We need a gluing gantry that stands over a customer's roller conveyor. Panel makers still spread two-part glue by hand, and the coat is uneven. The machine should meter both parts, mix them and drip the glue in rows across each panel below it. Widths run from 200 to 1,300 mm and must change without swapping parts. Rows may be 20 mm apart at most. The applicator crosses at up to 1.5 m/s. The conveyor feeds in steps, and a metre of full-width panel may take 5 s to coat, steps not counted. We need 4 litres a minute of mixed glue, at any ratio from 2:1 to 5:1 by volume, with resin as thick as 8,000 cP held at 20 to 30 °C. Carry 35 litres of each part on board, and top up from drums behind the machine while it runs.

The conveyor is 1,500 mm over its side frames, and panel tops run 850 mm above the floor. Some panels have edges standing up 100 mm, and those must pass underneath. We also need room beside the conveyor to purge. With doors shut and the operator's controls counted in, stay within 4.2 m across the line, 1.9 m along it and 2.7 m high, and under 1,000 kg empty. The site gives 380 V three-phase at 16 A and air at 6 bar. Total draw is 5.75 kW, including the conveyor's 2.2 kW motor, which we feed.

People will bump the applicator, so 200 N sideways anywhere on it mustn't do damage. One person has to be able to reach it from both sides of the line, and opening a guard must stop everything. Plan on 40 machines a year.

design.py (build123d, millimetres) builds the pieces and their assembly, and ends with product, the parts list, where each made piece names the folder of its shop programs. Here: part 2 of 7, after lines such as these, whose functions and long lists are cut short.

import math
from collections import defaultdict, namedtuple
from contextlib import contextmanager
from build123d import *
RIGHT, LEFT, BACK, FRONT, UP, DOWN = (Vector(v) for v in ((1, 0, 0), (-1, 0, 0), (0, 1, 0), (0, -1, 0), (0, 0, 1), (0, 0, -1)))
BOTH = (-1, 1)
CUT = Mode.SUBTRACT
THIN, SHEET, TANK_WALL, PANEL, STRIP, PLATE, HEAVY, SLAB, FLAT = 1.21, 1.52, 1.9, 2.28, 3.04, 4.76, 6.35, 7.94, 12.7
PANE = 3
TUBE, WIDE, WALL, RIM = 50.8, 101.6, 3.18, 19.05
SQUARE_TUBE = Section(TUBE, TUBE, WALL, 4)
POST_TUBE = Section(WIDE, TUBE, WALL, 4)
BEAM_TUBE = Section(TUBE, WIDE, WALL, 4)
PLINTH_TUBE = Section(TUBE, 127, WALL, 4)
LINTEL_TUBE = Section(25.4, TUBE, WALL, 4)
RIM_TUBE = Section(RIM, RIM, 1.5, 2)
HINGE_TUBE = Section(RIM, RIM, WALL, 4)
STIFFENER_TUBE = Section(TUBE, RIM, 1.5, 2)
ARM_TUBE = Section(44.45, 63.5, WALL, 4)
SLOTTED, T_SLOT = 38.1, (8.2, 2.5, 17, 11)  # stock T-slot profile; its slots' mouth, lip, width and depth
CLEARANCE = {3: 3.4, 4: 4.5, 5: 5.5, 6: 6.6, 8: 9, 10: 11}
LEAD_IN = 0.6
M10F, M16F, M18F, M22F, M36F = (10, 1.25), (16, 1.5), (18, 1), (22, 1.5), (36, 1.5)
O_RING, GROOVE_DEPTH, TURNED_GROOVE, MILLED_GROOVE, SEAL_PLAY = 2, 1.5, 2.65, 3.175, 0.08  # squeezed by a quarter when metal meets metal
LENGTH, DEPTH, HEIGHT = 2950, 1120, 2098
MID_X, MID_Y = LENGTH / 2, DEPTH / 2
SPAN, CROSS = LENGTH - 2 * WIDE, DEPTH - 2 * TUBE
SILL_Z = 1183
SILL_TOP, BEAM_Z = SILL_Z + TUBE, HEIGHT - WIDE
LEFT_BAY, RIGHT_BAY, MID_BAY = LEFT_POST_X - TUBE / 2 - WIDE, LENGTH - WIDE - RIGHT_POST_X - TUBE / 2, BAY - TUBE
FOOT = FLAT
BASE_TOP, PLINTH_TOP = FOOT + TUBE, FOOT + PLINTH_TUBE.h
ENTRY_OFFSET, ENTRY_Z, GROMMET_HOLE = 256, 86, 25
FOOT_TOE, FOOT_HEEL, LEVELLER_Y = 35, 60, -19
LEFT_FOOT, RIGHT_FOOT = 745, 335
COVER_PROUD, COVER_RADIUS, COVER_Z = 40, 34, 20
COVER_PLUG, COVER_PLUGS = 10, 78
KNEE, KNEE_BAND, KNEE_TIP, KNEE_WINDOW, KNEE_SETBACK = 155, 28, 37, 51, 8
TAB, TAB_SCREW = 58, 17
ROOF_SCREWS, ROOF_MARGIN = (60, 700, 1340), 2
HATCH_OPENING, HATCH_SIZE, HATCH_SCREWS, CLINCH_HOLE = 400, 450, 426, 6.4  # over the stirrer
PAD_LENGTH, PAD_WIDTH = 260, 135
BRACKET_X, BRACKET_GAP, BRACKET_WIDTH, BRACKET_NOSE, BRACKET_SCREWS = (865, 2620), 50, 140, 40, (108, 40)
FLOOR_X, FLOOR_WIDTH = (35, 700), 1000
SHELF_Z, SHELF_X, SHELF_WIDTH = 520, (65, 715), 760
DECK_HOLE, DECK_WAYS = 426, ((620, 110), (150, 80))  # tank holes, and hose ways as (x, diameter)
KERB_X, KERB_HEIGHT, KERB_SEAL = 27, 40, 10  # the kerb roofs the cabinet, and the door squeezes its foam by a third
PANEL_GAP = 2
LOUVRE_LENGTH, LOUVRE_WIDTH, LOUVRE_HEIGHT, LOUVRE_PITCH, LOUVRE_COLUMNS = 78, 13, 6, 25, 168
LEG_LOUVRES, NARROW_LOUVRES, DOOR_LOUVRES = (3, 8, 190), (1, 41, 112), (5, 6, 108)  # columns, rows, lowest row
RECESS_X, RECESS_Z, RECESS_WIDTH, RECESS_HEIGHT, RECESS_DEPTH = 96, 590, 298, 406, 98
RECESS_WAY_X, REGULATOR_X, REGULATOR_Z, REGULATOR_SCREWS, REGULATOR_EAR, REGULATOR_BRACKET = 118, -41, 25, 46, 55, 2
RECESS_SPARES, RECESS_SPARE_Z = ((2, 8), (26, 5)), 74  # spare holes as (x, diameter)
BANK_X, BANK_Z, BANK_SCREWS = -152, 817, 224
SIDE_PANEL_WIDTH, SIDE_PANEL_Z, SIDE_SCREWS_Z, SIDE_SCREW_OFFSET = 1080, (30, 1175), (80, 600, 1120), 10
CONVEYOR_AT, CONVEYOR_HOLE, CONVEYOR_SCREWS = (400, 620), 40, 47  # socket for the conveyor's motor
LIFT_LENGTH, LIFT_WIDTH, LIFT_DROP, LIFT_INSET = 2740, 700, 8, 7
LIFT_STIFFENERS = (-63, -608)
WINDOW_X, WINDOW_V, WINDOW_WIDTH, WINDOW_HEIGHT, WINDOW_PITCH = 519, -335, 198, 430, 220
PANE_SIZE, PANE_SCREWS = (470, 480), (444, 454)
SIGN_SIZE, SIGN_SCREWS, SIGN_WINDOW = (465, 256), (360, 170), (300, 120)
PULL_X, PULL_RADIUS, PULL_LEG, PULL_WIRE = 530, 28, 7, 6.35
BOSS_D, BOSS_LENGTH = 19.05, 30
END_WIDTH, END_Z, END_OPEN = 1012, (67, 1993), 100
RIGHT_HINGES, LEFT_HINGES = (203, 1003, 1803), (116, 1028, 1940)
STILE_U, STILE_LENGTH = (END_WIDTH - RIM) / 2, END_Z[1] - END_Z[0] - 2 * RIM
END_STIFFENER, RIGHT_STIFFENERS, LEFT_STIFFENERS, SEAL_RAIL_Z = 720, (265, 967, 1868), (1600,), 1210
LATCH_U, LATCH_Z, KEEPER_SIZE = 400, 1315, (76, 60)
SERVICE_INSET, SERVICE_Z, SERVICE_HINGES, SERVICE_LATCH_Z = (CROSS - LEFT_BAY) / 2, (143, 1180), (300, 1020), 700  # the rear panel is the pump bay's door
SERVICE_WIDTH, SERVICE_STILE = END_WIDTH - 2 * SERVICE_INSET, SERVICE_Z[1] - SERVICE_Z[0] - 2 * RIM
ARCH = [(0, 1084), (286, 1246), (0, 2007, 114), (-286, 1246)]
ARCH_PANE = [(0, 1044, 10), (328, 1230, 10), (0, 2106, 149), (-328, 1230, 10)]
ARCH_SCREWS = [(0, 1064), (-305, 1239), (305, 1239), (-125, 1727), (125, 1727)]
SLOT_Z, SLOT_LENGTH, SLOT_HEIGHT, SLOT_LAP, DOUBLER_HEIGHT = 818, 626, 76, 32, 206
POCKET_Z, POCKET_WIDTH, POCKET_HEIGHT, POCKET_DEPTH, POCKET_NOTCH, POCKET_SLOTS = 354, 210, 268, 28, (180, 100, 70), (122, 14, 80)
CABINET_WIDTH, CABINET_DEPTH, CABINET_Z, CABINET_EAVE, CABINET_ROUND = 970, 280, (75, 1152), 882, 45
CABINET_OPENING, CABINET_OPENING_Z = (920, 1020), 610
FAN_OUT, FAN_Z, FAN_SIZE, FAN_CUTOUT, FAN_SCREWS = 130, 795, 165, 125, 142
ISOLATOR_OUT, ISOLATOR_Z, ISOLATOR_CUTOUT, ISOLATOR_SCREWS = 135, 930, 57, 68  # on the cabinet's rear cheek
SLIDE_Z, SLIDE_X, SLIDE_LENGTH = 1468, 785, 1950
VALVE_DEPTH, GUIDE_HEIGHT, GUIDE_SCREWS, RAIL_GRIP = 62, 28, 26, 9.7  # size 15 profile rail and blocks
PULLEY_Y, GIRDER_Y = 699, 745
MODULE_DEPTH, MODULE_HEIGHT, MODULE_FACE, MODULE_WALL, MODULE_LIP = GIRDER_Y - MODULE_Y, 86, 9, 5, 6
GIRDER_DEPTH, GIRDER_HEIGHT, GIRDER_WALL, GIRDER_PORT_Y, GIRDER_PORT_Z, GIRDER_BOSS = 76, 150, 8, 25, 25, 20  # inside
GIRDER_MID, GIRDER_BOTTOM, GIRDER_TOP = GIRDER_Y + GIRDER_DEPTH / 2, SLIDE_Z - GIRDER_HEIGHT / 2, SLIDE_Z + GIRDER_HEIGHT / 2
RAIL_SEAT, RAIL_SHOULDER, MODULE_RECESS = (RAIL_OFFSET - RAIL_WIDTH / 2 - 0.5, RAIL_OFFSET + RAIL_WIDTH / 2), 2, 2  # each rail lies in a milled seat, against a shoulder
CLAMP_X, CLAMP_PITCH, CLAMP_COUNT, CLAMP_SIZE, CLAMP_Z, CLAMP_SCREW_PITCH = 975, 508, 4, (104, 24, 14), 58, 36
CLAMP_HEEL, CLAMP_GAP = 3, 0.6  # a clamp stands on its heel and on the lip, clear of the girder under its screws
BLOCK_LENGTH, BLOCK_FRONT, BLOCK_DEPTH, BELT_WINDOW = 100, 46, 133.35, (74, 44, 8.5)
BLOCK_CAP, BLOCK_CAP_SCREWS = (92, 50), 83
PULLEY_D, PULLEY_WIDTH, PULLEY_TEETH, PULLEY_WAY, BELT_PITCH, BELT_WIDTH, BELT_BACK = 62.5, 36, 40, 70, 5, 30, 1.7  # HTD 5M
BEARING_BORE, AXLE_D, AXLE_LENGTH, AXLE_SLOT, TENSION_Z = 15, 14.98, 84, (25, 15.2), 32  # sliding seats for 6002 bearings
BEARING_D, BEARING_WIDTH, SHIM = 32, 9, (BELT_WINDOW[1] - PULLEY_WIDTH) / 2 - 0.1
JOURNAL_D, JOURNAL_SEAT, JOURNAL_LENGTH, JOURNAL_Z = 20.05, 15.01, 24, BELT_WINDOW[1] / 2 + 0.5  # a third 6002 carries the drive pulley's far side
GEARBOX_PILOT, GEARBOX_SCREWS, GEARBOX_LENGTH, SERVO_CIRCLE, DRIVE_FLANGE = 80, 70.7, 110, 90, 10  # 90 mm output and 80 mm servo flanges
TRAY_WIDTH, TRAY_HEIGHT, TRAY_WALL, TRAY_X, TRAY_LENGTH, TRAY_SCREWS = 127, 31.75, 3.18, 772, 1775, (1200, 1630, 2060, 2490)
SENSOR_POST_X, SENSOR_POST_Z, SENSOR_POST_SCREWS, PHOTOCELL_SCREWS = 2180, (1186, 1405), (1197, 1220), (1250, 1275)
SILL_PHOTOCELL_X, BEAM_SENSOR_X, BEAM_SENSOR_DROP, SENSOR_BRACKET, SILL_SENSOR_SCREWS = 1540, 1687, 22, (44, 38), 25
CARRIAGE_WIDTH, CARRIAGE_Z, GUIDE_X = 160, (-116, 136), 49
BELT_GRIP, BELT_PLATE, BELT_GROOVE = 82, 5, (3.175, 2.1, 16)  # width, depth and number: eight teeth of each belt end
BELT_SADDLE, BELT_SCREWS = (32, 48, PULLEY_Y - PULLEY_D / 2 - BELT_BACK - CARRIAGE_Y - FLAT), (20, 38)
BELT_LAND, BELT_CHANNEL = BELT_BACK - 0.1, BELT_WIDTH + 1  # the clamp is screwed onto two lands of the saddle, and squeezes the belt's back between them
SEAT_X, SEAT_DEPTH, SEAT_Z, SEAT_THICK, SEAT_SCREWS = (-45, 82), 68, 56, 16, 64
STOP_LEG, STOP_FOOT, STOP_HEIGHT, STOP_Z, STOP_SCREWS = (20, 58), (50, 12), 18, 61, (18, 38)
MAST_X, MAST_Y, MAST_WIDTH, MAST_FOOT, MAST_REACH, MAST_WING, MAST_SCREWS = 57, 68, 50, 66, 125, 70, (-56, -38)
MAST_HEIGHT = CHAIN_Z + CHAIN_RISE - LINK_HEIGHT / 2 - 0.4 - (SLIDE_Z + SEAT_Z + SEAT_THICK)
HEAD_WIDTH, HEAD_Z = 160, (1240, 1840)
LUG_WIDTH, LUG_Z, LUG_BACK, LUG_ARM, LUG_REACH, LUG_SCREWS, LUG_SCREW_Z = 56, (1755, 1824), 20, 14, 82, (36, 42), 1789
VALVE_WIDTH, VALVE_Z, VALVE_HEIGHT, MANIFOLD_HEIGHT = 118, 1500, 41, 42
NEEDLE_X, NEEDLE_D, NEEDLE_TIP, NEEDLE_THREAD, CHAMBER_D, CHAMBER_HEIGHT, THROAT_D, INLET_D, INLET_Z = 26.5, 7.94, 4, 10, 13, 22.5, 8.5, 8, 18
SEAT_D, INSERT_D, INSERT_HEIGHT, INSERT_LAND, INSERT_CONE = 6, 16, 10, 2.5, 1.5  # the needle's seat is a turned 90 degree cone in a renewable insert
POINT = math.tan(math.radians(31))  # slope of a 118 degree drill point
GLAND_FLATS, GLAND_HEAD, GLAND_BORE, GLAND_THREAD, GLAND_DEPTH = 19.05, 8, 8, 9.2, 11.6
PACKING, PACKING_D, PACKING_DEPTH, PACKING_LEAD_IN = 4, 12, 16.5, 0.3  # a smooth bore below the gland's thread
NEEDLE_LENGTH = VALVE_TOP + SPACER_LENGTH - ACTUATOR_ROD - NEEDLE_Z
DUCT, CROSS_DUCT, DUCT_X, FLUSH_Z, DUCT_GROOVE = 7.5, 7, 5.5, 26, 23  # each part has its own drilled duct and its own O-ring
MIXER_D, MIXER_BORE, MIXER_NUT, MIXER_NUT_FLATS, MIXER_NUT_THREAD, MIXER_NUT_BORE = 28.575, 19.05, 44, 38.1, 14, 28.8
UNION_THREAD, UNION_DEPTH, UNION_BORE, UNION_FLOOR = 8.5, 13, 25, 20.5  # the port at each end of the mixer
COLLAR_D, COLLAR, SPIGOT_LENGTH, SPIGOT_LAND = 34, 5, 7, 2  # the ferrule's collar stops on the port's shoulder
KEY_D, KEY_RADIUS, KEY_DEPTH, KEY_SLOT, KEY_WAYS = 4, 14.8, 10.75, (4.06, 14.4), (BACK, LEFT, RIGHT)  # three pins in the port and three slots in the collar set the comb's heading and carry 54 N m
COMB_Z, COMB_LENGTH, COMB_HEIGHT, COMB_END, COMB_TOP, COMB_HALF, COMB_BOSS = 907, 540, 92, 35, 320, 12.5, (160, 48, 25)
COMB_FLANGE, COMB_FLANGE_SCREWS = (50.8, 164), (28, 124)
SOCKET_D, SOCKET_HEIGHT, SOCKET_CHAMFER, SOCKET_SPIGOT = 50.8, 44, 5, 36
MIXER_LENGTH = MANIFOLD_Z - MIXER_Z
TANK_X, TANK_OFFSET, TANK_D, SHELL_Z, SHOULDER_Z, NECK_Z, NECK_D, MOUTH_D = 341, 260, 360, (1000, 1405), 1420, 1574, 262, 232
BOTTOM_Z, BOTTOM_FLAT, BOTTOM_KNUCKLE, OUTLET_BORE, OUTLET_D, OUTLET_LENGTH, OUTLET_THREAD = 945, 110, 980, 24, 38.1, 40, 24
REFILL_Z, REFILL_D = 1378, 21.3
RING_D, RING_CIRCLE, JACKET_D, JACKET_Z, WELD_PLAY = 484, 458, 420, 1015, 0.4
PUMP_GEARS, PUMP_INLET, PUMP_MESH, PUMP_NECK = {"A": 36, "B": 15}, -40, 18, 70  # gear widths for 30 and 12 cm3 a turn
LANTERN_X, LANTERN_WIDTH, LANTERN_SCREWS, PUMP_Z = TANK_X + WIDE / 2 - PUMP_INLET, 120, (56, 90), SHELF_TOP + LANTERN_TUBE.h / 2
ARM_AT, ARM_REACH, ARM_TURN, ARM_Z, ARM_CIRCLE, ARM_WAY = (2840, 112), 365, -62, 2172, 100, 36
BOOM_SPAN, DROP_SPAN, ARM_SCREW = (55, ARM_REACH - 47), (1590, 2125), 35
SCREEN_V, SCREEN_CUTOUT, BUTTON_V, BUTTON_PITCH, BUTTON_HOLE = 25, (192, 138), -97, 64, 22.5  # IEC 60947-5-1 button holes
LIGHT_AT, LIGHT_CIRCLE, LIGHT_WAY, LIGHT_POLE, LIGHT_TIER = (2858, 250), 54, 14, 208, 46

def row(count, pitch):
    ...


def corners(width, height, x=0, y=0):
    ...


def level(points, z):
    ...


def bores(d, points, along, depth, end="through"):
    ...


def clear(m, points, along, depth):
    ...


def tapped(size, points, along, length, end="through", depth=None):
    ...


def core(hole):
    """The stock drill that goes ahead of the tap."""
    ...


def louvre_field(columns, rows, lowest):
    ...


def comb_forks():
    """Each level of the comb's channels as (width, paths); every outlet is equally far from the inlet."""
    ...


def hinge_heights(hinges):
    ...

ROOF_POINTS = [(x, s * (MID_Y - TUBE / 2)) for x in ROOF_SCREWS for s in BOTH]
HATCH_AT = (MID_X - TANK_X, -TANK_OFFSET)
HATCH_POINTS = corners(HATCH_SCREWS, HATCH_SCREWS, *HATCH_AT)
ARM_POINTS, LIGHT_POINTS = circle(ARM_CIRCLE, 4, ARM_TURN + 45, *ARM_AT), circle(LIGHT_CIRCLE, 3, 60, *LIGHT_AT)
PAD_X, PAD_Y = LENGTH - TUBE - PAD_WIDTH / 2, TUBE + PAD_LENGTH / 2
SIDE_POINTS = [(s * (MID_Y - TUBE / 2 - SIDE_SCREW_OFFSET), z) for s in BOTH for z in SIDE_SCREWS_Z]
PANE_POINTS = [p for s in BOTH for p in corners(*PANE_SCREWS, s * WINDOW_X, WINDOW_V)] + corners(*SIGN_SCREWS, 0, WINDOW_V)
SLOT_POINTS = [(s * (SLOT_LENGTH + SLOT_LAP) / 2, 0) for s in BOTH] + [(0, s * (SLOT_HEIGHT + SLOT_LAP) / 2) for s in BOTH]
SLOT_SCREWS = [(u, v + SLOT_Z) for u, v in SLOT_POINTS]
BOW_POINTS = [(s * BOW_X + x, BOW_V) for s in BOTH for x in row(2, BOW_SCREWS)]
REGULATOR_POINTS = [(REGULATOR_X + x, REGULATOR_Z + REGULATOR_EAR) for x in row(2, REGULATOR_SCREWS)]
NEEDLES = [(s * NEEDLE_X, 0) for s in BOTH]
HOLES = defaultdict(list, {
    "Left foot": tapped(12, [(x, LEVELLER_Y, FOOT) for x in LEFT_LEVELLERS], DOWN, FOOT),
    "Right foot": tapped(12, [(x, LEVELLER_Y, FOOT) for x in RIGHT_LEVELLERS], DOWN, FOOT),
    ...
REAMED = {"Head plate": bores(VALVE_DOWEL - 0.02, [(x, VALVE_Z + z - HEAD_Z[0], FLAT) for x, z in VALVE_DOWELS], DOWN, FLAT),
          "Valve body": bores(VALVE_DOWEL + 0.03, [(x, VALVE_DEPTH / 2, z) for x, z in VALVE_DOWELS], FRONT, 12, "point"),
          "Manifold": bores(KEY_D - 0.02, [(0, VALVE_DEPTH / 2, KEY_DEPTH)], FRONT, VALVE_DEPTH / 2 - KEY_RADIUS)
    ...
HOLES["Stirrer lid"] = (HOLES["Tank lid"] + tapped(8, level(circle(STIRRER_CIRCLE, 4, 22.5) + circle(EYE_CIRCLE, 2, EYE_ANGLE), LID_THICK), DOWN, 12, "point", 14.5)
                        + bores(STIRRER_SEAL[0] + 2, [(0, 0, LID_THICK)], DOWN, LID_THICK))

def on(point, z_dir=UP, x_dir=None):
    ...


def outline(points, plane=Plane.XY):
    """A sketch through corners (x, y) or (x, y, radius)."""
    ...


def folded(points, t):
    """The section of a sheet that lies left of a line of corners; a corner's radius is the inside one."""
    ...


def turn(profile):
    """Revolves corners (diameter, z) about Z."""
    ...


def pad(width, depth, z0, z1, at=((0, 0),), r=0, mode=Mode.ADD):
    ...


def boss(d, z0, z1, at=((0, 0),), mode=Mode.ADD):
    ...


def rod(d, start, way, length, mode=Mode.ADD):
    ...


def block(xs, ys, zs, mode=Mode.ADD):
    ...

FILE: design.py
def hexagon(flats, z0, z1, mode=Mode.ADD):
    with BuildSketch(Plane.XY.offset(z0)) as sketch:
        RegularPolygon(flats / 2, 6, major_radius=False)
    extrude(sketch.sketch, z1 - z0, mode=mode)


def lead_in(d, mouth, way, size=LEAD_IN):
    with Locations(on(Vector(mouth) + way * (size / 2), way)):
        Cone(d / 2 + size, d / 2, size, mode=CUT)


def drill(holes):
    alike = defaultdict(list)
    for hole in holes:
        alike[hole[2:]].append(hole)
    for same in alike.values():
        add_at(drill_shape(same[0]), [on(h.at, h.along) for h in same], CUT)


def drill_shape(hole):
    with BuildPart() as shape:
        if hole.sink:
            turn([(0, 0), (hole.d + 2 * hole.sink, 0), (hole.d, hole.sink), (hole.d, hole.depth), (0, hole.depth)])
        elif hole.end == "through":
            boss(hole.d, 0, hole.depth)
        else:
            thread = [(hole.d, hole.thread), (core(hole), hole.thread)] if hole.thread else []
            turn([(0, 0), (hole.d, 0), *thread, (core(hole), hole.depth), (0, hole.depth + (hole.end == "point") * core(hole) / 2 * POINT)])
    return shape.part


def add_at(shape, places, mode=Mode.ADD):
    with Locations(*places):
        add(shape, mode=mode)


def louvre_hood():
    half, edge = LOUVRE_LENGTH / 2, LOUVRE_WIDTH / 2
    with BuildPart() as hood:
        extrude(outline([(-edge, 0), (edge, 0), (-edge, LOUVRE_HEIGHT)], Plane.YZ), half, both=True)
        extrude(outline([(-half, 0), (half, 0), (0, half)], Plane.XZ), edge, both=True, mode=Mode.INTERSECT)
    return hood.part


def louvres(field):
    add_at(louvre_hood(), level(louvre_field(*field), SHEET))
    add_at(louvre_hood(), level(louvre_field(*field), 0), CUT)


def tube(section, length, holes=()):
    with BuildPart() as part:
        with BuildSketch():
            RectangleRounded(section.w, section.h, section.r)
            RectangleRounded(section.w - 2 * section.wall, section.h - 2 * section.wall, section.r - section.wall, mode=CUT)
        extrude(amount=length)
        drill(holes)
    return part.part


# Sawn tubes

TUBES = {
    "Corner post": (POST_TUBE, HEIGHT - FOOT),
    "Left hinge post": (POST_TUBE, HEIGHT - FOOT),
    "Right hinge post": (POST_TUBE, HEIGHT - FOOT),
    "Leg post": (SQUARE_TUBE, SILL_Z - FOOT),
    "Front panel post": (SQUARE_TUBE, SILL_Z - FOOT),
    "Rear panel post": (SQUARE_TUBE, SILL_Z - FOOT),
    "Plinth rail": (PLINTH_TUBE, LEFT_BAY),
    "Rear plinth rail": (PLINTH_TUBE, LEFT_BAY),
    "Short base rail": (SQUARE_TUBE, RIGHT_BAY),
    "Cross rail": (SQUARE_TUBE, CROSS),
    "Backplate rail": (SQUARE_TUBE, CROSS),
    "Front sill": (SQUARE_TUBE, SPAN),
    "Rear sill": (SQUARE_TUBE, SPAN),
    "Mullion": (SQUARE_TUBE, BEAM_Z - SILL_TOP),
    "Middle mullion": (SQUARE_TUBE, BEAM_Z - SILL_TOP),
    "Outer lintel": (LINTEL_TUBE, LEFT_BAY),
    "Inner lintel": (LINTEL_TUBE, MID_BAY),
    "Hinge lintel": (LINTEL_TUBE, MID_BAY),
    "Top beam": (BEAM_TUBE, SPAN),
    "End beam": (BEAM_TUBE, CROSS),
    "Lift hinge tube": (HINGE_TUBE, LIFT_LENGTH),
    "Lift edge tube": (RIM_TUBE, LIFT_LENGTH),
    "Lift end tube": (RIM_TUBE, LIFT_WIDTH - 2 * RIM),
    "Lift stiffener": (STIFFENER_TUBE, LIFT_LENGTH - 2 * RIM),
    "Door rail": (RIM_TUBE, END_WIDTH),
    "Door stile": (RIM_TUBE, STILE_LENGTH),
    "Left hinge stile": (HINGE_TUBE, STILE_LENGTH),
    "Right hinge stile": (HINGE_TUBE, STILE_LENGTH),
    "Door stiffener": (STIFFENER_TUBE, END_STIFFENER),
    "Seal rail": (STIFFENER_TUBE, END_WIDTH - 2 * RIM),
    "Service rail": (RIM_TUBE, SERVICE_WIDTH),
    "Service stile": (RIM_TUBE, SERVICE_STILE),
    "Service hinge stile": (HINGE_TUBE, SERVICE_STILE),
    "Arm boom": (ARM_TUBE, BOOM_SPAN[1] - BOOM_SPAN[0]),
    "Arm drop": (ARM_TUBE, DROP_SPAN[1] - DROP_SPAN[0]),
}


def make_corner_post():
    return tube(*TUBES["Corner post"], HOLES["Corner post"])


def make_left_hinge_post():
    return tube(*TUBES["Left hinge post"], HOLES["Left hinge post"])


def make_right_hinge_post():
    return tube(*TUBES["Right hinge post"], HOLES["Right hinge post"])


def make_leg_post():
    return tube(*TUBES["Leg post"])


def make_front_panel_post():
    return tube(*TUBES["Front panel post"], HOLES["Front panel post"])


def make_rear_panel_post():
    return tube(*TUBES["Rear panel post"], HOLES["Rear panel post"])


def make_plinth_rail():
    return tube(*TUBES["Plinth rail"], HOLES["Plinth rail"])


def make_rear_plinth_rail():
    return tube(*TUBES["Rear plinth rail"], HOLES["Rear plinth rail"])


def make_short_base_rail():
    return tube(*TUBES["Short base rail"])


def make_cross_rail():
    return tube(*TUBES["Cross rail"])


def make_backplate_rail():
    return tube(*TUBES["Backplate rail"], HOLES["Backplate rail"])


def make_front_sill():
    return tube(*TUBES["Front sill"], HOLES["Front sill"])


def make_rear_sill():
    return tube(*TUBES["Rear sill"])


def make_mullion():
    return tube(*TUBES["Mullion"])


def make_middle_mullion():
    return tube(*TUBES["Middle mullion"], HOLES["Middle mullion"])


def make_outer_lintel():
    return tube(*TUBES["Outer lintel"], HOLES["Outer lintel"])


def make_inner_lintel():
    return tube(*TUBES["Inner lintel"])


def make_hinge_lintel():
    return tube(*TUBES["Hinge lintel"], HOLES["Hinge lintel"])


def make_top_beam():
    return tube(*TUBES["Top beam"], HOLES["Top beam"])


def make_end_beam():
    return tube(*TUBES["End beam"])


def make_lift_hinge_tube():
    return tube(*TUBES["Lift hinge tube"], HOLES["Lift hinge tube"])


def make_lift_edge_tube():
    return tube(*TUBES["Lift edge tube"])


def make_lift_end_tube():
    return tube(*TUBES["Lift end tube"])


def make_lift_stiffener():
    return tube(*TUBES["Lift stiffener"])


def make_door_rail():
    return tube(*TUBES["Door rail"])


def make_door_stile():
    return tube(*TUBES["Door stile"])


def make_left_hinge_stile():
    return tube(*TUBES["Left hinge stile"], HOLES["Left hinge stile"])


def make_right_hinge_stile():
    return tube(*TUBES["Right hinge stile"], HOLES["Right hinge stile"])


def make_door_stiffener():
    return tube(*TUBES["Door stiffener"])


def make_seal_rail():
    return tube(*TUBES["Seal rail"])


def make_service_rail():
    return tube(*TUBES["Service rail"])


def make_service_stile():
    return tube(*TUBES["Service stile"])


def make_service_hinge_stile():
    return tube(*TUBES["Service hinge stile"], HOLES["Service hinge stile"])


def make_arm_boom():
    return tube(*TUBES["Arm boom"], HOLES["Arm boom"])


def make_arm_drop():
    return tube(*TUBES["Arm drop"], HOLES["Arm drop"])


# Frame plates

def foot(length, holes):
    with BuildPart() as part:
        pad(length, FOOT_TOE + FOOT_HEEL, 0, FOOT, [(length / 2, (FOOT_HEEL - FOOT_TOE) / 2)], r=3)
        drill(holes)
    return part.part


def make_left_foot():
    return foot(LEFT_FOOT, HOLES["Left foot"])


def make_right_foot():
    return foot(RIGHT_FOOT, HOLES["Right foot"])


COVER_SECTION = folded([(0, COVER_PROUD), (0, 0, COVER_RADIUS), (HEIGHT - COVER_Z, 0, COVER_RADIUS), (HEIGHT - COVER_Z, COVER_PROUD)], SHEET)
CURL = (COVER_RADIUS + SHEET) * (1 - math.cos(math.radians(45)))
HOLES["Post cover"] = [h for y, way in ((CURL, BACK), (HEIGHT - COVER_Z - CURL, FRONT)) for h in bores(COVER_PLUG, [(x, y, CURL) for x in row(2, COVER_PLUGS)], (way + UP).normalized(), 2 * SHEET)]


def make_post_cover(holes=HOLES["Post cover"]):
    with BuildPart() as part:
        extrude(outline(COVER_SECTION, Plane.YZ), WIDE / 2, both=True)
        drill(holes)
    return part.part


def make_cover_cheek():
    with BuildPart() as part:
        extrude(outline(COVER_SECTION[4:]), SHEET)
    return part.part


def make_knee_brace():
    arm = [(8, 0), (KNEE, 0), (KNEE, KNEE_BAND, 14), (KNEE - KNEE_TIP, KNEE_BAND, 5)]
    with BuildPart() as part:
        extrude(outline(arm + [(y, x, *r) for x, y, *r in arm[::-1]]), SLAB)
        extrude(outline([(KNEE_BAND, KNEE_BAND, 2), (KNEE_BAND + KNEE_WINDOW, KNEE_BAND, 2), (KNEE_BAND, KNEE_BAND + KNEE_WINDOW, 2)]), SLAB, mode=CUT)
    return part.part


HOLES["Panel tab"] = tapped(5, [(TAB_SCREW, TAB_SCREW, SLAB)], DOWN, SLAB)


def make_panel_tab():
    with BuildPart() as part:
        extrude(outline([(6, 0), (TAB, 0), (TAB, 4), (4, TAB), (0, TAB), (0, 6)]), SLAB)
        drill(HOLES["Panel tab"])
    return part.part


def make_latch_keeper():
    length, half = KEEPER_SIZE[0], KEEPER_SIZE[1] / 2
    with BuildPart() as part:
        extrude(outline([(0, -half), (length, -half, 10), (length, half, 10), (0, half)]), PLATE)
    return part.part


def make_roof_pad():
    with BuildPart() as part:
        pad(PAD_WIDTH, PAD_LENGTH, 0, SLAB, r=6)
        for (x, y), d in ((ARM_AT, ARM_WAY), (LIGHT_AT, LIGHT_WAY)):
            boss(d, 0, SLAB, [(x - PAD_X, y - PAD_Y)], CUT)
        drill(HOLES["Roof pad"])
    return part.part


BRACKET_REACH, BRACKET_HEEL, BRACKET_HEIGHT = DEPTH - TUBE - GIRDER_Y, 44, GIRDER_BOTTOM - SLAB - SILL_TOP


def make_bracket_cheek():
    """Hooks over the rear sill's inner top corner, which is its origin."""
    nose, top, band = 6 - BRACKET_REACH, BRACKET_HEIGHT, 28
    with BuildPart() as part:
        extrude(outline([(0, 0), (BRACKET_HEEL, 0), (BRACKET_HEEL, top), (nose, top), (nose, top - BRACKET_NOSE, 10), (-band, -BRACKET_HEEL, 10), (0, -BRACKET_HEEL)]), HEAVY)
        extrude(outline([(-band, 0, 8), (-band, top - band, 8), (nose + 2 * band, top - band, 8)]), HEAVY, mode=CUT)
    return part.part


def make_bracket_top():
    with BuildPart() as part:
        pad(BRACKET_WIDTH, DEPTH - GIRDER_Y, 0, SLAB, [(0, (DEPTH - GIRDER_Y - GIRDER_DEPTH) / 2)], r=6)
        drill(clear(8, level(corners(*BRACKET_SCREWS), SLAB), DOWN, SLAB))
    return part.part


def make_floor_plate():
    with BuildPart() as part:
        pad(FLOOR_X[1] - FLOOR_X[0], FLOOR_WIDTH, 0, HEAVY, [(sum(FLOOR_X) / 2, 0)], r=6)
        drill(HOLES["Floor plate"])
    return part.part


def make_pump_shelf():
    with BuildPart() as part:
        pad(SHELF_X[1] - SHELF_X[0], SHELF_WIDTH, 0, HEAVY, [(sum(SHELF_X) / 2, 0)], r=6)
        drill(clear(6, [p for s in BOTH for p in level(corners(*LANTERN_SCREWS, LANTERN_X, s * TANK_OFFSET - PUMP_MESH), HEAVY)], DOWN, HEAVY))
        for x, d in DECK_WAYS:
            boss(d, 0, HEAVY, [(x, 0)], CUT)
    return part.part


def make_tank_deck():
    with BuildPart() as part:
        pad(SHELF_X[1] - SHELF_X[0], CROSS - 2 * WELD_PLAY, 0, HEAVY, [(sum(SHELF_X) / 2, 0)], r=6)
        boss(DECK_HOLE, 0, HEAVY, [(TANK_X, s * TANK_OFFSET) for s in BOTH], CUT)
        for x, d in DECK_WAYS:
            boss(d, 0, HEAVY, [(x, 0)], CUT)
        drill(HOLES["Tank deck"])
    return part.part


def make_deck_kerb():
    with BuildPart() as part:
        extrude(outline(folded([(KERB_X, KERB_HEIGHT), (KERB_X, 0, 3), (SHELF_X[0], 0)], PANEL), Plane.XZ), CROSS / 2 - WELD_PLAY, both=True)
    return part.part


def make_strut_boss():
    with BuildPart() as part:
        boss(BOSS_D, 0, BOSS_LENGTH)
        chamfer(part.edges().sort_by(Axis.Z)[-1], 1)
        drill(HOLES["Strut boss"])
    return part.part


# Panels

def panel_points(width, bottom):
    return corners(width - 2 * TAB_SCREW, SILL_Z - bottom - 2 * TAB_SCREW, 0, (SILL_Z + bottom) / 2)


def louvred_panel(width, bottom, field):
    pad(width - 2 * PANEL_GAP, SILL_Z - bottom - 2 * PANEL_GAP, 0, SHEET, [(0, (SILL_Z + bottom) / 2)])
    boss(CLEARANCE[6], 0, SHEET, panel_points(width, bottom), CUT)
    louvres(field)


def make_front_panel():
    with BuildPart() as part:
        louvred_panel(LEFT_BAY, PLINTH_TOP, LEG_LOUVRES)
        pad(RECESS_WIDTH, RECESS_HEIGHT, 0, SHEET, [(RECESS_X, RECESS_Z)], mode=CUT)
        boss(CLEARANCE[10], 0, SHEET, [(BANK_X + x, BANK_Z) for x in row(2, BANK_SCREWS)], CUT)
    return part.part


def make_rear_panel():
    with BuildPart() as part:
        door_skin(-1, SERVICE_HINGES, SERVICE_Z, SERVICE_LATCH_Z, SERVICE_INSET)
        louvres(LEG_LOUVRES)
    return part.part


def make_narrow_panel():
    with BuildPart() as part:
        louvred_panel(RIGHT_BAY, BASE_TOP, NARROW_LOUVRES)
    return part.part


def make_side_panel():
    with BuildPart() as part:
        pad(SIDE_PANEL_WIDTH, SIDE_PANEL_Z[1] - SIDE_PANEL_Z[0], 0, SHEET, [(0, sum(SIDE_PANEL_Z) / 2)], r=4)
        boss(CLEARANCE[6], 0, SHEET, SIDE_POINTS, CUT)
        boss(CONVEYOR_HOLE, 0, SHEET, [CONVEYOR_AT], CUT)
        boss(CLEARANCE[4], 0, SHEET, corners(CONVEYOR_SCREWS, CONVEYOR_SCREWS, *CONVEYOR_AT), CUT)
    return part.part


RECESS_BACK = RECESS_HEIGHT / 2 - RECESS_DEPTH
RECESS_WAY, RECESS_WAY_OUT = Vector(RECESS_WAY_X, RECESS_BACK + 40, 40), Vector(0, -1, 1).normalized()


def make_recess_back():
    with BuildPart() as part:
        line = [(RECESS_HEIGHT / 2, RECESS_DEPTH), (RECESS_BACK, 0, 2), (-RECESS_BACK, 0, 2), (-RECESS_HEIGHT / 2, RECESS_DEPTH)]
        extrude(outline(folded(line, SHEET), Plane.YZ), RECESS_WIDTH / 2, both=True)
        drill(clear(5, level(REGULATOR_POINTS, 0), DOWN, SHEET))
        for x, d in RECESS_SPARES:
            boss(d, -SHEET, 0, [(x, RECESS_SPARE_Z)], CUT)
        rod(GROMMET_HOLE, RECESS_WAY + RECESS_WAY_OUT, -RECESS_WAY_OUT, SHEET + 2, CUT)
    return part.part


def make_recess_cheek():
    lap = 6
    with BuildPart() as part:
        half = [(RECESS_BACK + lap / 2, -lap), (RECESS_HEIGHT / 2 + lap, RECESS_DEPTH - lap / 2), (RECESS_HEIGHT / 2 + lap, RECESS_DEPTH)]
        extrude(outline(half + [(-x, y) for x, y in half[::-1]]), SHEET)
    return part.part


def roof_sheet():
    pad(MID_X - 1.5 * ROOF_MARGIN, DEPTH - 2 * ROOF_MARGIN, 0, SHEET, [(MID_X / 2 - ROOF_MARGIN / 4, 0)], r=3)
    boss(CLEARANCE[6], 0, SHEET, ROOF_POINTS, CUT)


def make_left_roof():
    with BuildPart() as part:
        roof_sheet()
        pad(HATCH_OPENING, HATCH_OPENING, 0, SHEET, [HATCH_AT], r=20, mode=CUT)
        boss(CLINCH_HOLE, 0, SHEET, HATCH_POINTS, CUT)
    return part.part


def make_roof_hatch():
    with BuildPart() as part:
        pad(HATCH_SIZE, HATCH_SIZE, 0, SHEET, r=10)
        boss(CLEARANCE[6], 0, SHEET, corners(HATCH_SCREWS, HATCH_SCREWS), CUT)
    return part.part


def make_right_roof():
    with BuildPart() as part:
        roof_sheet()
        for d, points in ((CLEARANCE[8], ARM_POINTS), (CLEARANCE[6], LIGHT_POINTS), (ARM_WAY, [ARM_AT]), (LIGHT_WAY, [LIGHT_AT])):
            boss(d, 0, SHEET, [(x - MID_X, y - MID_Y) for x, y in points], CUT)
    return part.part


# Doors

def make_lift_door_skin():
    with BuildPart() as part:
        pad(LIFT_LENGTH, LIFT_WIDTH, 0, THIN, [(0, -LIFT_DROP - LIFT_WIDTH / 2)])
        pad(WINDOW_WIDTH, WINDOW_HEIGHT, 0, THIN, [(s * WINDOW_X + x, WINDOW_V) for s in BOTH for x in row(2, WINDOW_PITCH)], mode=CUT)
        pad(*SIGN_WINDOW, 0, THIN, [(0, WINDOW_V)], mode=CUT)
        boss(CLEARANCE[4], 0, THIN, PANE_POINTS, CUT)
        boss(CLEARANCE[5], 0, THIN, BOW_POINTS, CUT)
    return part.part


def pane(size, screws):
    with BuildPart() as part:
        pad(*size, 0, PANE, r=4)
        boss(CLEARANCE[5], 0, PANE, corners(*screws), CUT)
    return part.part


def make_window_pane():
    return pane(PANE_SIZE, PANE_SCREWS)


def make_blue_pane():
    return pane(SIGN_SIZE, SIGN_SCREWS)


def make_strut_rib():
    top, bottom, eye = LIFT_STIFFENERS[0] - TUBE / 2, LIFT_STIFFENERS[1] + TUBE / 2, HOLES["Strut rib"][0].at
    with BuildPart() as part:
        extrude(outline([(0, bottom), (RIM, bottom), (RIM, eye.Y - 35, 10), (eye.X + 11, eye.Y - 12, 8), (eye.X + 11, eye.Y + 12, 8), (RIM, top), (0, top)]), SLAB)
        drill(HOLES["Strut rib"])
    return part.part


def make_pull_loop():
    with BuildPart() as part:
        with BuildLine(Plane.XZ):
            Line((-PULL_RADIUS, 0), (-PULL_RADIUS, PULL_LEG))
            ThreePointArc((-PULL_RADIUS, PULL_LEG), (0, PULL_LEG + PULL_RADIUS), (PULL_RADIUS, PULL_LEG))
            Line((PULL_RADIUS, PULL_LEG), (PULL_RADIUS, 0))
        with BuildSketch():
            with Locations((-PULL_RADIUS, 0)):
                Circle(PULL_WIRE / 2)
        sweep()
    return part.part


def door_skin(side, hinges, span=END_Z, latch_z=LATCH_Z, inset=0):
    pad(END_WIDTH - 2 * inset, span[1] - span[0], 0, SHEET, [(0, sum(span) / 2)])
    boss(CLEARANCE[8], 0, SHEET, [(side * (STILE_U - inset), z) for z in hinge_heights(hinges)], CUT)
    boss(BUTTON_HOLE, 0, SHEET, [(side * (inset - LATCH_U), latch_z)], CUT)


def make_right_door_skin():
    with BuildPart() as part:
        door_skin(1, RIGHT_HINGES)
        extrude(outline(ARCH), SHEET, mode=CUT)
        with BuildSketch():
            with Locations((0, SLOT_Z)):
                SlotOverall(SLOT_LENGTH, SLOT_HEIGHT)
        extrude(amount=SHEET, mode=CUT)
        boss(CLEARANCE[4], 0, SHEET, ARCH_SCREWS + SLOT_SCREWS, CUT)
        louvres(DOOR_LOUVRES)
    return part.part


def make_left_door_skin():
    with BuildPart() as part:
        door_skin(-1, LEFT_HINGES)
        pad(*CABINET_OPENING, 0, SHEET, [(0, CABINET_OPENING_Z)], r=10, mode=CUT)
    return part.part


def make_arch_pane():
    with BuildPart() as part:
        extrude(outline(ARCH_PANE), PANE)
        boss(CLEARANCE[5], 0, PANE, ARCH_SCREWS, CUT)
    return part.part


def make_slot_pane():
    with BuildPart() as part:
        with BuildSketch():
            SlotOverall(SLOT_LENGTH + 2 * SLOT_LAP, SLOT_HEIGHT + 2 * SLOT_LAP)
        extrude(amount=PANE)
        boss(CLEARANCE[5], 0, PANE, SLOT_POINTS, CUT)
    return part.part


def make_slot_doubler():
    with BuildPart() as part:
        with BuildSketch():
            Rectangle(END_STIFFENER - 2 * WELD_PLAY, DOUBLER_HEIGHT)
            SlotOverall(SLOT_LENGTH, SLOT_HEIGHT, mode=CUT)
        extrude(amount=THIN)
        boss(CLEARANCE[5], 0, THIN, SLOT_POINTS, CUT)
    return part.part


def make_document_pocket():
    half, (mouth, throat, dip), (pitch, slot_width, slot_length) = POCKET_WIDTH / 2, POCKET_NOTCH, POCKET_SLOTS
    with BuildPart() as part:
        sides = folded([(-half, POCKET_DEPTH), (-half, 0, 1.5), (half, 0, 1.5), (half, POCKET_DEPTH)], THIN)
        extrude(outline(sides, Plane.XZ.offset(-5)), 5 - POCKET_HEIGHT)
        extrude(outline(folded([(0, POCKET_DEPTH), (0, 0, 1.5), (10, 0)], THIN), Plane.YZ), half - 5, both=True)
        extrude(outline([(-mouth / 2, POCKET_HEIGHT), (-throat / 2, POCKET_HEIGHT - dip, 10), (throat / 2, POCKET_HEIGHT - dip, 10), (mouth / 2, POCKET_HEIGHT)]), THIN, mode=CUT)
        pad(slot_width, slot_length, 0, THIN, [(x, 14 + slot_length / 2) for x in row(2, pitch)], r=5, mode=CUT)
    return part.part


CABINET_SECTION = folded([(CABINET_Z[1], 1.1), (CABINET_EAVE, CABINET_DEPTH, 2), (CABINET_Z[0], CABINET_DEPTH, CABINET_ROUND), (CABINET_Z[0], 0)], SHEET)


def make_cabinet_wrap():
    with BuildPart() as part:
        extrude(outline(CABINET_SECTION, Plane.YZ), CABINET_WIDTH / 2, both=True)
    return part.part


def make_cabinet_cheek():
    with BuildPart() as part:
        extrude(outline(CABINET_SECTION[4:]), SHEET)
        pad(FAN_CUTOUT, FAN_CUTOUT, 0, SHEET, [(FAN_Z, FAN_OUT)], r=2, mode=CUT)
        boss(CLEARANCE[4], 0, SHEET, corners(FAN_SCREWS, FAN_SCREWS, FAN_Z, FAN_OUT), CUT)
    return part.part


def make_switch_cheek():
    with BuildPart() as part:
        add(make_cabinet_cheek())
        pad(ISOLATOR_CUTOUT, ISOLATOR_CUTOUT, 0, SHEET, [(ISOLATOR_Z, ISOLATOR_OUT)], r=4, mode=CUT)
        boss(CLEARANCE[4], 0, SHEET, corners(ISOLATOR_SCREWS, ISOLATOR_SCREWS, ISOLATOR_Z, ISOLATOR_OUT), CUT)
    return part.part


# Slide

def girder_section():
    inner = GIRDER_DEPTH - 2 * GIRDER_WALL
    with BuildSketch() as sketch:
        RectangleRounded(GIRDER_DEPTH, GIRDER_HEIGHT, 3)
        RectangleRounded(inner, GIRDER_HEIGHT - 2 * GIRDER_WALL, 3, mode=CUT)
        with GridLocations(0, 2 * GIRDER_PORT_Z, 1, 2):
            Rectangle(inner, 5)
            with Locations((GIRDER_PORT_Y - GIRDER_DEPTH / 2, 0)):
                Circle(GIRDER_BOSS / 2)
                Circle(2.5, mode=CUT)
    return sketch.sketch


def make_slide_girder():
    with BuildPart() as part:
        extrude(girder_section(), SLIDE_LENGTH)
        drill(HOLES["Slide girder"])
    return part.part


def module_section():
    top, lip = MODULE_HEIGHT / 2, MODULE_DEPTH - MODULE_LIP
    half = [(MODULE_RECESS, RAIL_SEAT[0], 0.4), (-RAIL_SHOULDER, RAIL_SEAT[0], 0.5), (-RAIL_SHOULDER, top, 0.5), (lip, top, 0.4), (lip, top + MODULE_LIP, 0.5), (MODULE_DEPTH, top + MODULE_LIP, 0.5)]
    with BuildSketch() as sketch:
        add(outline(half + [(x, -y, r) for x, y, r in half[::-1]]))
        with Locations(((MODULE_FACE + MODULE_DEPTH - MODULE_WALL) / 2, 0)):
            RectangleRounded(MODULE_DEPTH - MODULE_FACE - MODULE_WALL, MODULE_HEIGHT - 2 * MODULE_WALL, 1.5, mode=CUT)  # the belt returns here
    return sketch.sketch


def make_module_base():
    with BuildPart() as part:
        extrude(module_section(), SLIDE_LENGTH)
        for s in BOTH:
            block((-RAIL_SHOULDER, 0), [s * z for z in RAIL_SEAT], (0, SLIDE_LENGTH), CUT)
        drill(HOLES["Module base"])
    return part.part


CLAMP_NOSE = MODULE_HEIGHT / 2 + 0.5 - CLAMP_Z


def make_module_clamp():
    length, width, height = CLAMP_SIZE
    with BuildPart() as part:
        pad(length, width, 0, height, [(0, CLAMP_NOSE + width / 2)], r=2)
        pad(length, MODULE_LIP, 0, MODULE_LIP, [(0, CLAMP_NOSE + MODULE_LIP / 2)], mode=CUT)
        pad(length, width - CLAMP_HEEL, 0, CLAMP_GAP, [(0, CLAMP_NOSE + (width - CLAMP_HEEL) / 2)], mode=CUT)
        drill(HOLES["Module clamp"])
    return part.part


def end_block():
    pad(BLOCK_LENGTH, BLOCK_DEPTH, -MODULE_HEIGHT / 2, MODULE_HEIGHT / 2, [(0, BLOCK_DEPTH / 2 - BLOCK_FRONT)])
    with BuildSketch(Plane.YZ) as window:
        RectangleRounded(*BELT_WINDOW)
    extrude(window.sketch, BLOCK_LENGTH / 2, both=True, mode=CUT)


PILOT_DEPTH = 4
BEARING_FLOOR, BEARING_RELIEF = JOURNAL_Z + BEARING_WIDTH + 0.5, (24, 2)  # the outer ring floats in its seat


def make_drive_block():
    with BuildPart() as part:
        end_block()
        boss(PULLEY_WAY, -MODULE_HEIGHT / 2, 0, mode=CUT)
        boss(GEARBOX_PILOT, -MODULE_HEIGHT / 2, PILOT_DEPTH - MODULE_HEIGHT / 2, mode=CUT)
        lead_in(GEARBOX_PILOT, (0, 0, -MODULE_HEIGHT / 2), UP)
        boss(BEARING_D, 0, BEARING_FLOOR, mode=CUT)
        boss(BEARING_RELIEF[0], 0, BEARING_FLOOR + BEARING_RELIEF[1], mode=CUT)
        lead_in(BEARING_D, (0, 0, BELT_WINDOW[1] / 2), UP)
        drill(HOLES["Drive block"])
    return part.part


def make_idler_block():
    with BuildPart() as part:
        end_block()
        with BuildSketch():
            SlotOverall(*AXLE_SLOT)
        extrude(amount=MODULE_HEIGHT / 2, both=True, mode=CUT)
        drill(HOLES["Idler block"])
    return part.part


def make_block_cap():
    with BuildPart() as part:
        pad(*BLOCK_CAP, 0, PANEL, r=3)
        boss(CLEARANCE[4], 0, PANEL, [(x, 0) for x in row(2, BLOCK_CAP_SCREWS)], CUT)
    return part.part


def make_buffer_stop():
    (thick, reach), (length, foot_thick) = STOP_LEG, STOP_FOOT
    with BuildPart() as part:
        extrude(outline([(-thick, 0, 1), (-thick, -reach, 3), (0, -reach, 0.5), (0, -foot_thick, 9), (length, -foot_thick, 3), (length, 0, 1)]), STOP_HEIGHT / 2, both=True)
        drill(HOLES["Buffer stop"])
    return part.part


def make_idler_axle():
    with BuildPart() as part:
        boss(AXLE_D, 0, AXLE_LENGTH)
        chamfer(part.edges().filter_by(GeomType.CIRCLE), 1)
        drill(HOLES["Idler axle"])
    return part.part


JOURNAL_SIDE = [(JOURNAL_D - 1, -JOURNAL_LENGTH), (JOURNAL_D, 0.5 - JOURNAL_LENGTH), (JOURNAL_D, 0), (JOURNAL_SEAT, 0), (JOURNAL_SEAT, BEARING_WIDTH - 0.5), (JOURNAL_SEAT - 1, BEARING_WIDTH)]


def make_pulley_journal():
    """Its shoulder, z = 0, bears on the inner ring."""
    with BuildPart() as part:
        turn([(0, -JOURNAL_LENGTH), *JOURNAL_SIDE, (0, BEARING_WIDTH)])
    return part.part


def make_chain_tray():
    with BuildPart() as part:
        with BuildSketch():
            Rectangle(TRAY_WIDTH, TRAY_HEIGHT, align=(Align.CENTER, Align.MIN))
            with Locations((0, TRAY_WALL)):
                Rectangle(TRAY_WIDTH - 2 * TRAY_WALL, TRAY_HEIGHT, align=(Align.CENTER, Align.MIN), mode=CUT)
        extrude(amount=TRAY_LENGTH)
        drill(HOLES["Chain tray"])
    return part.part


def slotted_section():
    (mouth, lip, width, depth), face = T_SLOT, SLOTTED / 2
    half = [(face + 1, mouth / 2), (face - lip, mouth / 2), (face - lip, width / 2), (face - depth + (width - mouth) / 2, width / 2), (face - depth, mouth / 2)]
    slot = outline(half + [(x, -y) for x, y in half[::-1]])
    with BuildSketch() as sketch:
        RectangleRounded(SLOTTED, SLOTTED, 4)
        with PolarLocations(0, 4):
            add(slot, mode=CUT)
    return sketch.sketch


def make_sensor_post():
    with BuildPart() as part:
        extrude(slotted_section(), SENSOR_POST_Z[1] - SENSOR_POST_Z[0])
        drill(HOLES["Sensor post"])
    return part.part


SENSOR_FACE = -20

def make_sensor_bracket():
    width, drop = SENSOR_BRACKET
    with BuildPart() as part:
        extrude(outline(folded([(10, 0), (SENSOR_FACE, 0, 3.5), (SENSOR_FACE, -drop)], STRIP), Plane.YZ), width / 2, both=True)
        drill(clear(4, [(x, 0, 0) for x in row(2, SILL_SENSOR_SCREWS)], DOWN, STRIP) + bores(M18F[0] + 0.3, [(0, SENSOR_FACE, -BEAM_SENSOR_DROP)], BACK, STRIP))
    return part.part


# Carriage and head

def make_carriage_plate():
    with BuildPart() as part:
        pad(CARRIAGE_WIDTH, CARRIAGE_Z[1] - CARRIAGE_Z[0], 0, FLAT, [(0, sum(CARRIAGE_Z) / 2)], r=4)
        drill(HOLES["Carriage plate"])
    return part.part


def belt_grip_outline():
    """A cross whose long arms lie on the belt, between the guide blocks."""
    x, y = BELT_SADDLE[0] / 2, BELT_SADDLE[1] / 2
    quarter = [(BELT_GRIP / 2, BELT_WIDTH / 2, 1), (x, BELT_WIDTH / 2, 5.5), (x, y, 2)]
    half = quarter + [(-u, v, r) for u, v, r in quarter[::-1]]
    return outline(half + [(-u, -v, r) for u, v, r in half])


def make_belt_saddle():
    with BuildPart() as part:
        with BuildSketch(Plane.XY.offset(-BELT_LAND)):
            add(belt_grip_outline())
        extrude(amount=BELT_LAND + BELT_SADDLE[2])
        block(row(2, BELT_GRIP), row(2, BELT_CHANNEL), (-BELT_LAND, 0), CUT)
        drill(HOLES["Belt saddle"])
    return part.part


def make_belt_clamp():
    width, depth, count = BELT_GROOVE
    with BuildPart() as part:
        extrude(belt_grip_outline(), BELT_PLATE)
        with BuildSketch(Plane.XY.offset(BELT_PLATE)):
            with GridLocations(BELT_PITCH, 0, count, 1):
                SlotCenterToCenter(BELT_WIDTH + 0.4, width, rotation=90)
        extrude(amount=-depth, mode=CUT)
        drill(HOLES["Belt clamp"])
    return part.part


def make_cylinder_seat():
    with BuildPart() as part:
        pad(SEAT_X[1] - SEAT_X[0], SEAT_DEPTH, 0, SEAT_THICK, [(sum(SEAT_X) / 2, SEAT_DEPTH / 2)], r=2)
        drill(HOLES["Cylinder seat"])
    return part.part


def make_chain_mast():
    under = MAST_HEIGHT - SLAB
    with BuildPart() as part:
        extrude(outline(folded([(-MAST_FOOT, 0), (0, 0, 12), (0, under, 12), (MAST_REACH, under)], SLAB), Plane.YZ), MAST_WIDTH / 2, both=True)
        block((-MAST_WIDTH / 2 - MAST_WING, 0), (22, MAST_REACH), (under, MAST_HEIGHT))
        drill(HOLES["Chain mast"])
    return part.part


def make_head_plate():
    with BuildPart() as part:
        pad(HEAD_WIDTH, HEAD_Z[1] - HEAD_Z[0], 0, FLAT, [(0, (HEAD_Z[1] - HEAD_Z[0]) / 2)], r=3)
        drill(HOLES["Head plate"] + REAMED["Head plate"])
    return part.part


LUG_SECTION = [(0, 0, 1), (LUG_REACH, 0, 2), (LUG_REACH, -LUG_ARM, 2), (LUG_BACK, -LUG_ARM, 12), (LUG_BACK, LUG_Z[0] - LUG_Z[1], 2), (0, LUG_Z[0] - LUG_Z[1], 1)]


def make_lift_lug():
    with BuildPart() as part:
        extrude(outline(LUG_SECTION, Plane.YZ), LUG_WIDTH / 2, both=True)
        drill(HOLES["Lift lug"])
    return part.part


def make_valve_body():
    with BuildPart() as part:
        pad(VALVE_WIDTH, VALVE_DEPTH, 0, VALVE_HEIGHT, r=2)
        drill(HOLES["Valve body"] + REAMED["Valve body"])
        boss(PACKING_D, VALVE_HEIGHT - PACKING_DEPTH, VALVE_HEIGHT, NEEDLES, CUT)
        boss(INSERT_D, 0, INSERT_HEIGHT, NEEDLES, CUT)
        for x, y in NEEDLES:
            lead_in(PACKING_D, (x, y, VALVE_HEIGHT - GLAND_DEPTH), DOWN, PACKING_LEAD_IN)
            lead_in(INSERT_D, (x, y, 0), UP)
    return part.part


def sealed_spigot(bore, z):
    """Corners of a spigot that fits this bore, round an O-ring's groove that starts at z."""
    d, root = bore - SEAL_PLAY, bore - 2 * GROOVE_DEPTH
    return [(d, z), (root, z), (root, z + TURNED_GROOVE), (d, z + TURNED_GROOVE)]


def make_valve_seat():
    d = INSERT_D - SEAL_PLAY
    with BuildPart() as part:
        turn([(SEAT_D, 0), (d, 0), *sealed_spigot(INSERT_D, INSERT_LAND), (d, INSERT_HEIGHT - LEAD_IN), (d - 2 * LEAD_IN, INSERT_HEIGHT),
              (SEAT_D + 2 * INSERT_CONE, INSERT_HEIGHT), (SEAT_D, INSERT_HEIGHT - INSERT_CONE)])
    return part.part


def union_bore(mouth, way):
    rod(UNION_BORE, mouth, way, UNION_FLOOR, CUT)
    lead_in(UNION_BORE, Vector(mouth) + way * UNION_DEPTH, way)


def make_manifold():
    with BuildPart() as part:
        pad(VALVE_WIDTH, VALVE_DEPTH, 0, MANIFOLD_HEIGHT, r=2)
        with BuildSketch(Plane.XY.offset(MANIFOLD_HEIGHT)):
            with Locations(*NEEDLES):
                Circle((DUCT_GROOVE + MILLED_GROOVE) / 2)
                Circle((DUCT_GROOVE - MILLED_GROOVE) / 2, mode=CUT)
        extrude(amount=-GROOVE_DEPTH, mode=CUT)
        drill(HOLES["Manifold"] + REAMED["Manifold"])
        union_bore((0, 0, 0), UP)
    return part.part


NEEDLE_RELIEF = (4.6, 2)


def make_needle():
    (neck, width), end = NEEDLE_RELIEF, NEEDLE_LENGTH + NEEDLE_THREAD
    with BuildPart() as part:
        turn([(0, 0), (NEEDLE_TIP, 0), (NEEDLE_D, (NEEDLE_D - NEEDLE_TIP) / 2), (NEEDLE_D, NEEDLE_LENGTH), (neck, NEEDLE_LENGTH),
              (neck, NEEDLE_LENGTH + width), (6, NEEDLE_LENGTH + width), (6, end - 0.7), (4.6, end), (0, end)])
    return part.part


GLAND_NOSE, GLAND_RELIEF, GLAND_PILOT = GLAND_THREAD - 1.4, (13.8, 2.65), (PACKING_D - SEAL_PLAY, PACKING_DEPTH - PACKING)


def make_gland():
    (neck, width), (pilot, reach) = GLAND_RELIEF, GLAND_PILOT
    with BuildPart() as part:
        hexagon(GLAND_FLATS, 0, GLAND_HEAD)
        turn([(0, 0), (neck, 0), (neck, -width), (M16F[0], -width), (M16F[0], 1 - GLAND_NOSE), (M16F[0] - 2, -GLAND_NOSE), (pilot, -GLAND_NOSE), (pilot, -reach), (0, -reach)])
        boss(GLAND_BORE, -reach, GLAND_HEAD, mode=CUT)
    return part.part


def make_mixer_tube():
    return ring(MIXER_D, MIXER_BORE, MIXER_LENGTH)


def make_mixer_ferrule():
    """The collar's face is z = 0. Its butt weld to the tube is dressed flush, and the nut slides over it."""
    d, (width, root) = UNION_BORE - SEAL_PLAY, KEY_SLOT
    with BuildPart() as part:
        turn([(MIXER_BORE, -SPIGOT_LENGTH), (d - 2 * LEAD_IN, -SPIGOT_LENGTH), (d, LEAD_IN - SPIGOT_LENGTH), *sealed_spigot(UNION_BORE, SPIGOT_LAND - SPIGOT_LENGTH), (d, 0),
              (COLLAR_D, 0), (COLLAR_D, COLLAR), (MIXER_D, COLLAR), (MIXER_D, UNION_DEPTH), (MIXER_BORE, UNION_DEPTH)])
        block((root, COLLAR_D), (-width / 2, width / 2), (0, COLLAR), CUT)
        for s in BOTH:
            block((-width / 2, width / 2), (s * root, s * COLLAR_D), (0, COLLAR), CUT)
    return part.part


MIXER_RELIEF = (33.8, 3.15)


def make_mixer_nut():
    """A union nut, captive on the tube; its nose, z = 0, presses on the ferrule's collar."""
    (neck, width), d = MIXER_RELIEF, M36F[0]
    with BuildPart() as part:
        hexagon(MIXER_NUT_FLATS, MIXER_NUT_THREAD, MIXER_NUT)
        turn([(0, 0), (d - 2, 0), (d, 1), (d, MIXER_NUT_THREAD - width), (neck, MIXER_NUT_THREAD - width), (neck, MIXER_NUT_THREAD), (0, MIXER_NUT_THREAD)])
        boss(MIXER_NUT_BORE, 0, MIXER_NUT, mode=CUT)
    return part.part


def make_comb_socket():
    with BuildPart() as part:
        boss(SOCKET_D, 0, SOCKET_HEIGHT)
        chamfer(part.edges().sort_by(Axis.Z)[-1], SOCKET_CHAMFER)
        boss(SOCKET_SPIGOT, -SLAB, 0)  # its turned end lies on the comb's two O-rings
        chamfer(part.edges().sort_by(Axis.Z)[0], 0.5)
        drill(HOLES["Comb socket"] + REAMED["Comb socket"])
        union_bore((0, 0, SOCKET_HEIGHT), DOWN)
    return part.part


def make_comb_flange():
    with BuildPart() as part:
        pad(*COMB_FLANGE, 0, SLAB, r=4)
        boss(SOCKET_SPIGOT + WELD_PLAY, 0, SLAB, mode=CUT)
        drill(HOLES["Comb flange"])
    return part.part


COMB_OUTLINE = [(s * x, z, 3) for s in BOTH for x, z in ((COMB_LENGTH / 2, 0), (COMB_LENGTH / 2, COMB_END), (COMB_TOP / 2, COMB_HEIGHT))[::s]]


def make_comb_half():
    """Its channelled face is z = 0; two of them, faced flat, close metal to metal on a film of flange sealant."""
    length, height, thick = COMB_BOSS
    with BuildPart() as part:
        extrude(outline(COMB_OUTLINE), COMB_HALF)
        pad(length, height, 0, thick, [(0, COMB_HEIGHT - height / 2)])
        for width, paths in comb_forks():
            with BuildSketch():
                for a, b in (leg for path in paths for leg in zip(path, path[1:])):
                    with Locations(((a[0] + b[0]) / 2, (a[1] + b[1]) / 2)):
                        SlotCenterToCenter(math.dist(a, b), width, rotation=90 * (a[0] == b[0]))
            extrude(amount=width / 2, mode=CUT)
        drill(HOLES["Comb half"] + REAMED["Comb half"])
    return part.part


# Tanks

def ring(outer, inner, height, holes=()):
    with BuildPart() as part:
        with BuildSketch():
            Circle(outer / 2)
            Circle(inner / 2, mode=CUT)
        extrude(amount=height)
        drill(holes)
    return part.part


HOLES["Tank shell"] = bores(REFILL_D + WELD_PLAY, [(-TANK_D / 2, 0, REFILL_Z - SHELL_Z[0])], RIGHT, 5)


def make_tank_shell():
    return ring(TANK_D, TANK_D - 2 * TANK_WALL, SHELL_Z[1] - SHELL_Z[0], HOLES["Tank shell"])


TANK_BORE = TANK_D / 2 - TANK_WALL
SHOULDER_LINE = [(MOUTH_D / 2, 0), (NECK_D / 2 - TANK_WALL, 0, 5), (TANK_BORE, NECK_Z - TANK_WALL - SHOULDER_Z, 30), (TANK_BORE, NECK_Z - TANK_WALL - SHELL_Z[1])]
BOTTOM_LINE = [(OUTLET_BORE / 2, 0), (BOTTOM_FLAT / 2, 0, 30), (TANK_BORE, BOTTOM_KNUCKLE - BOTTOM_Z, 15), (TANK_BORE, SHELL_Z[0] - BOTTOM_Z)]
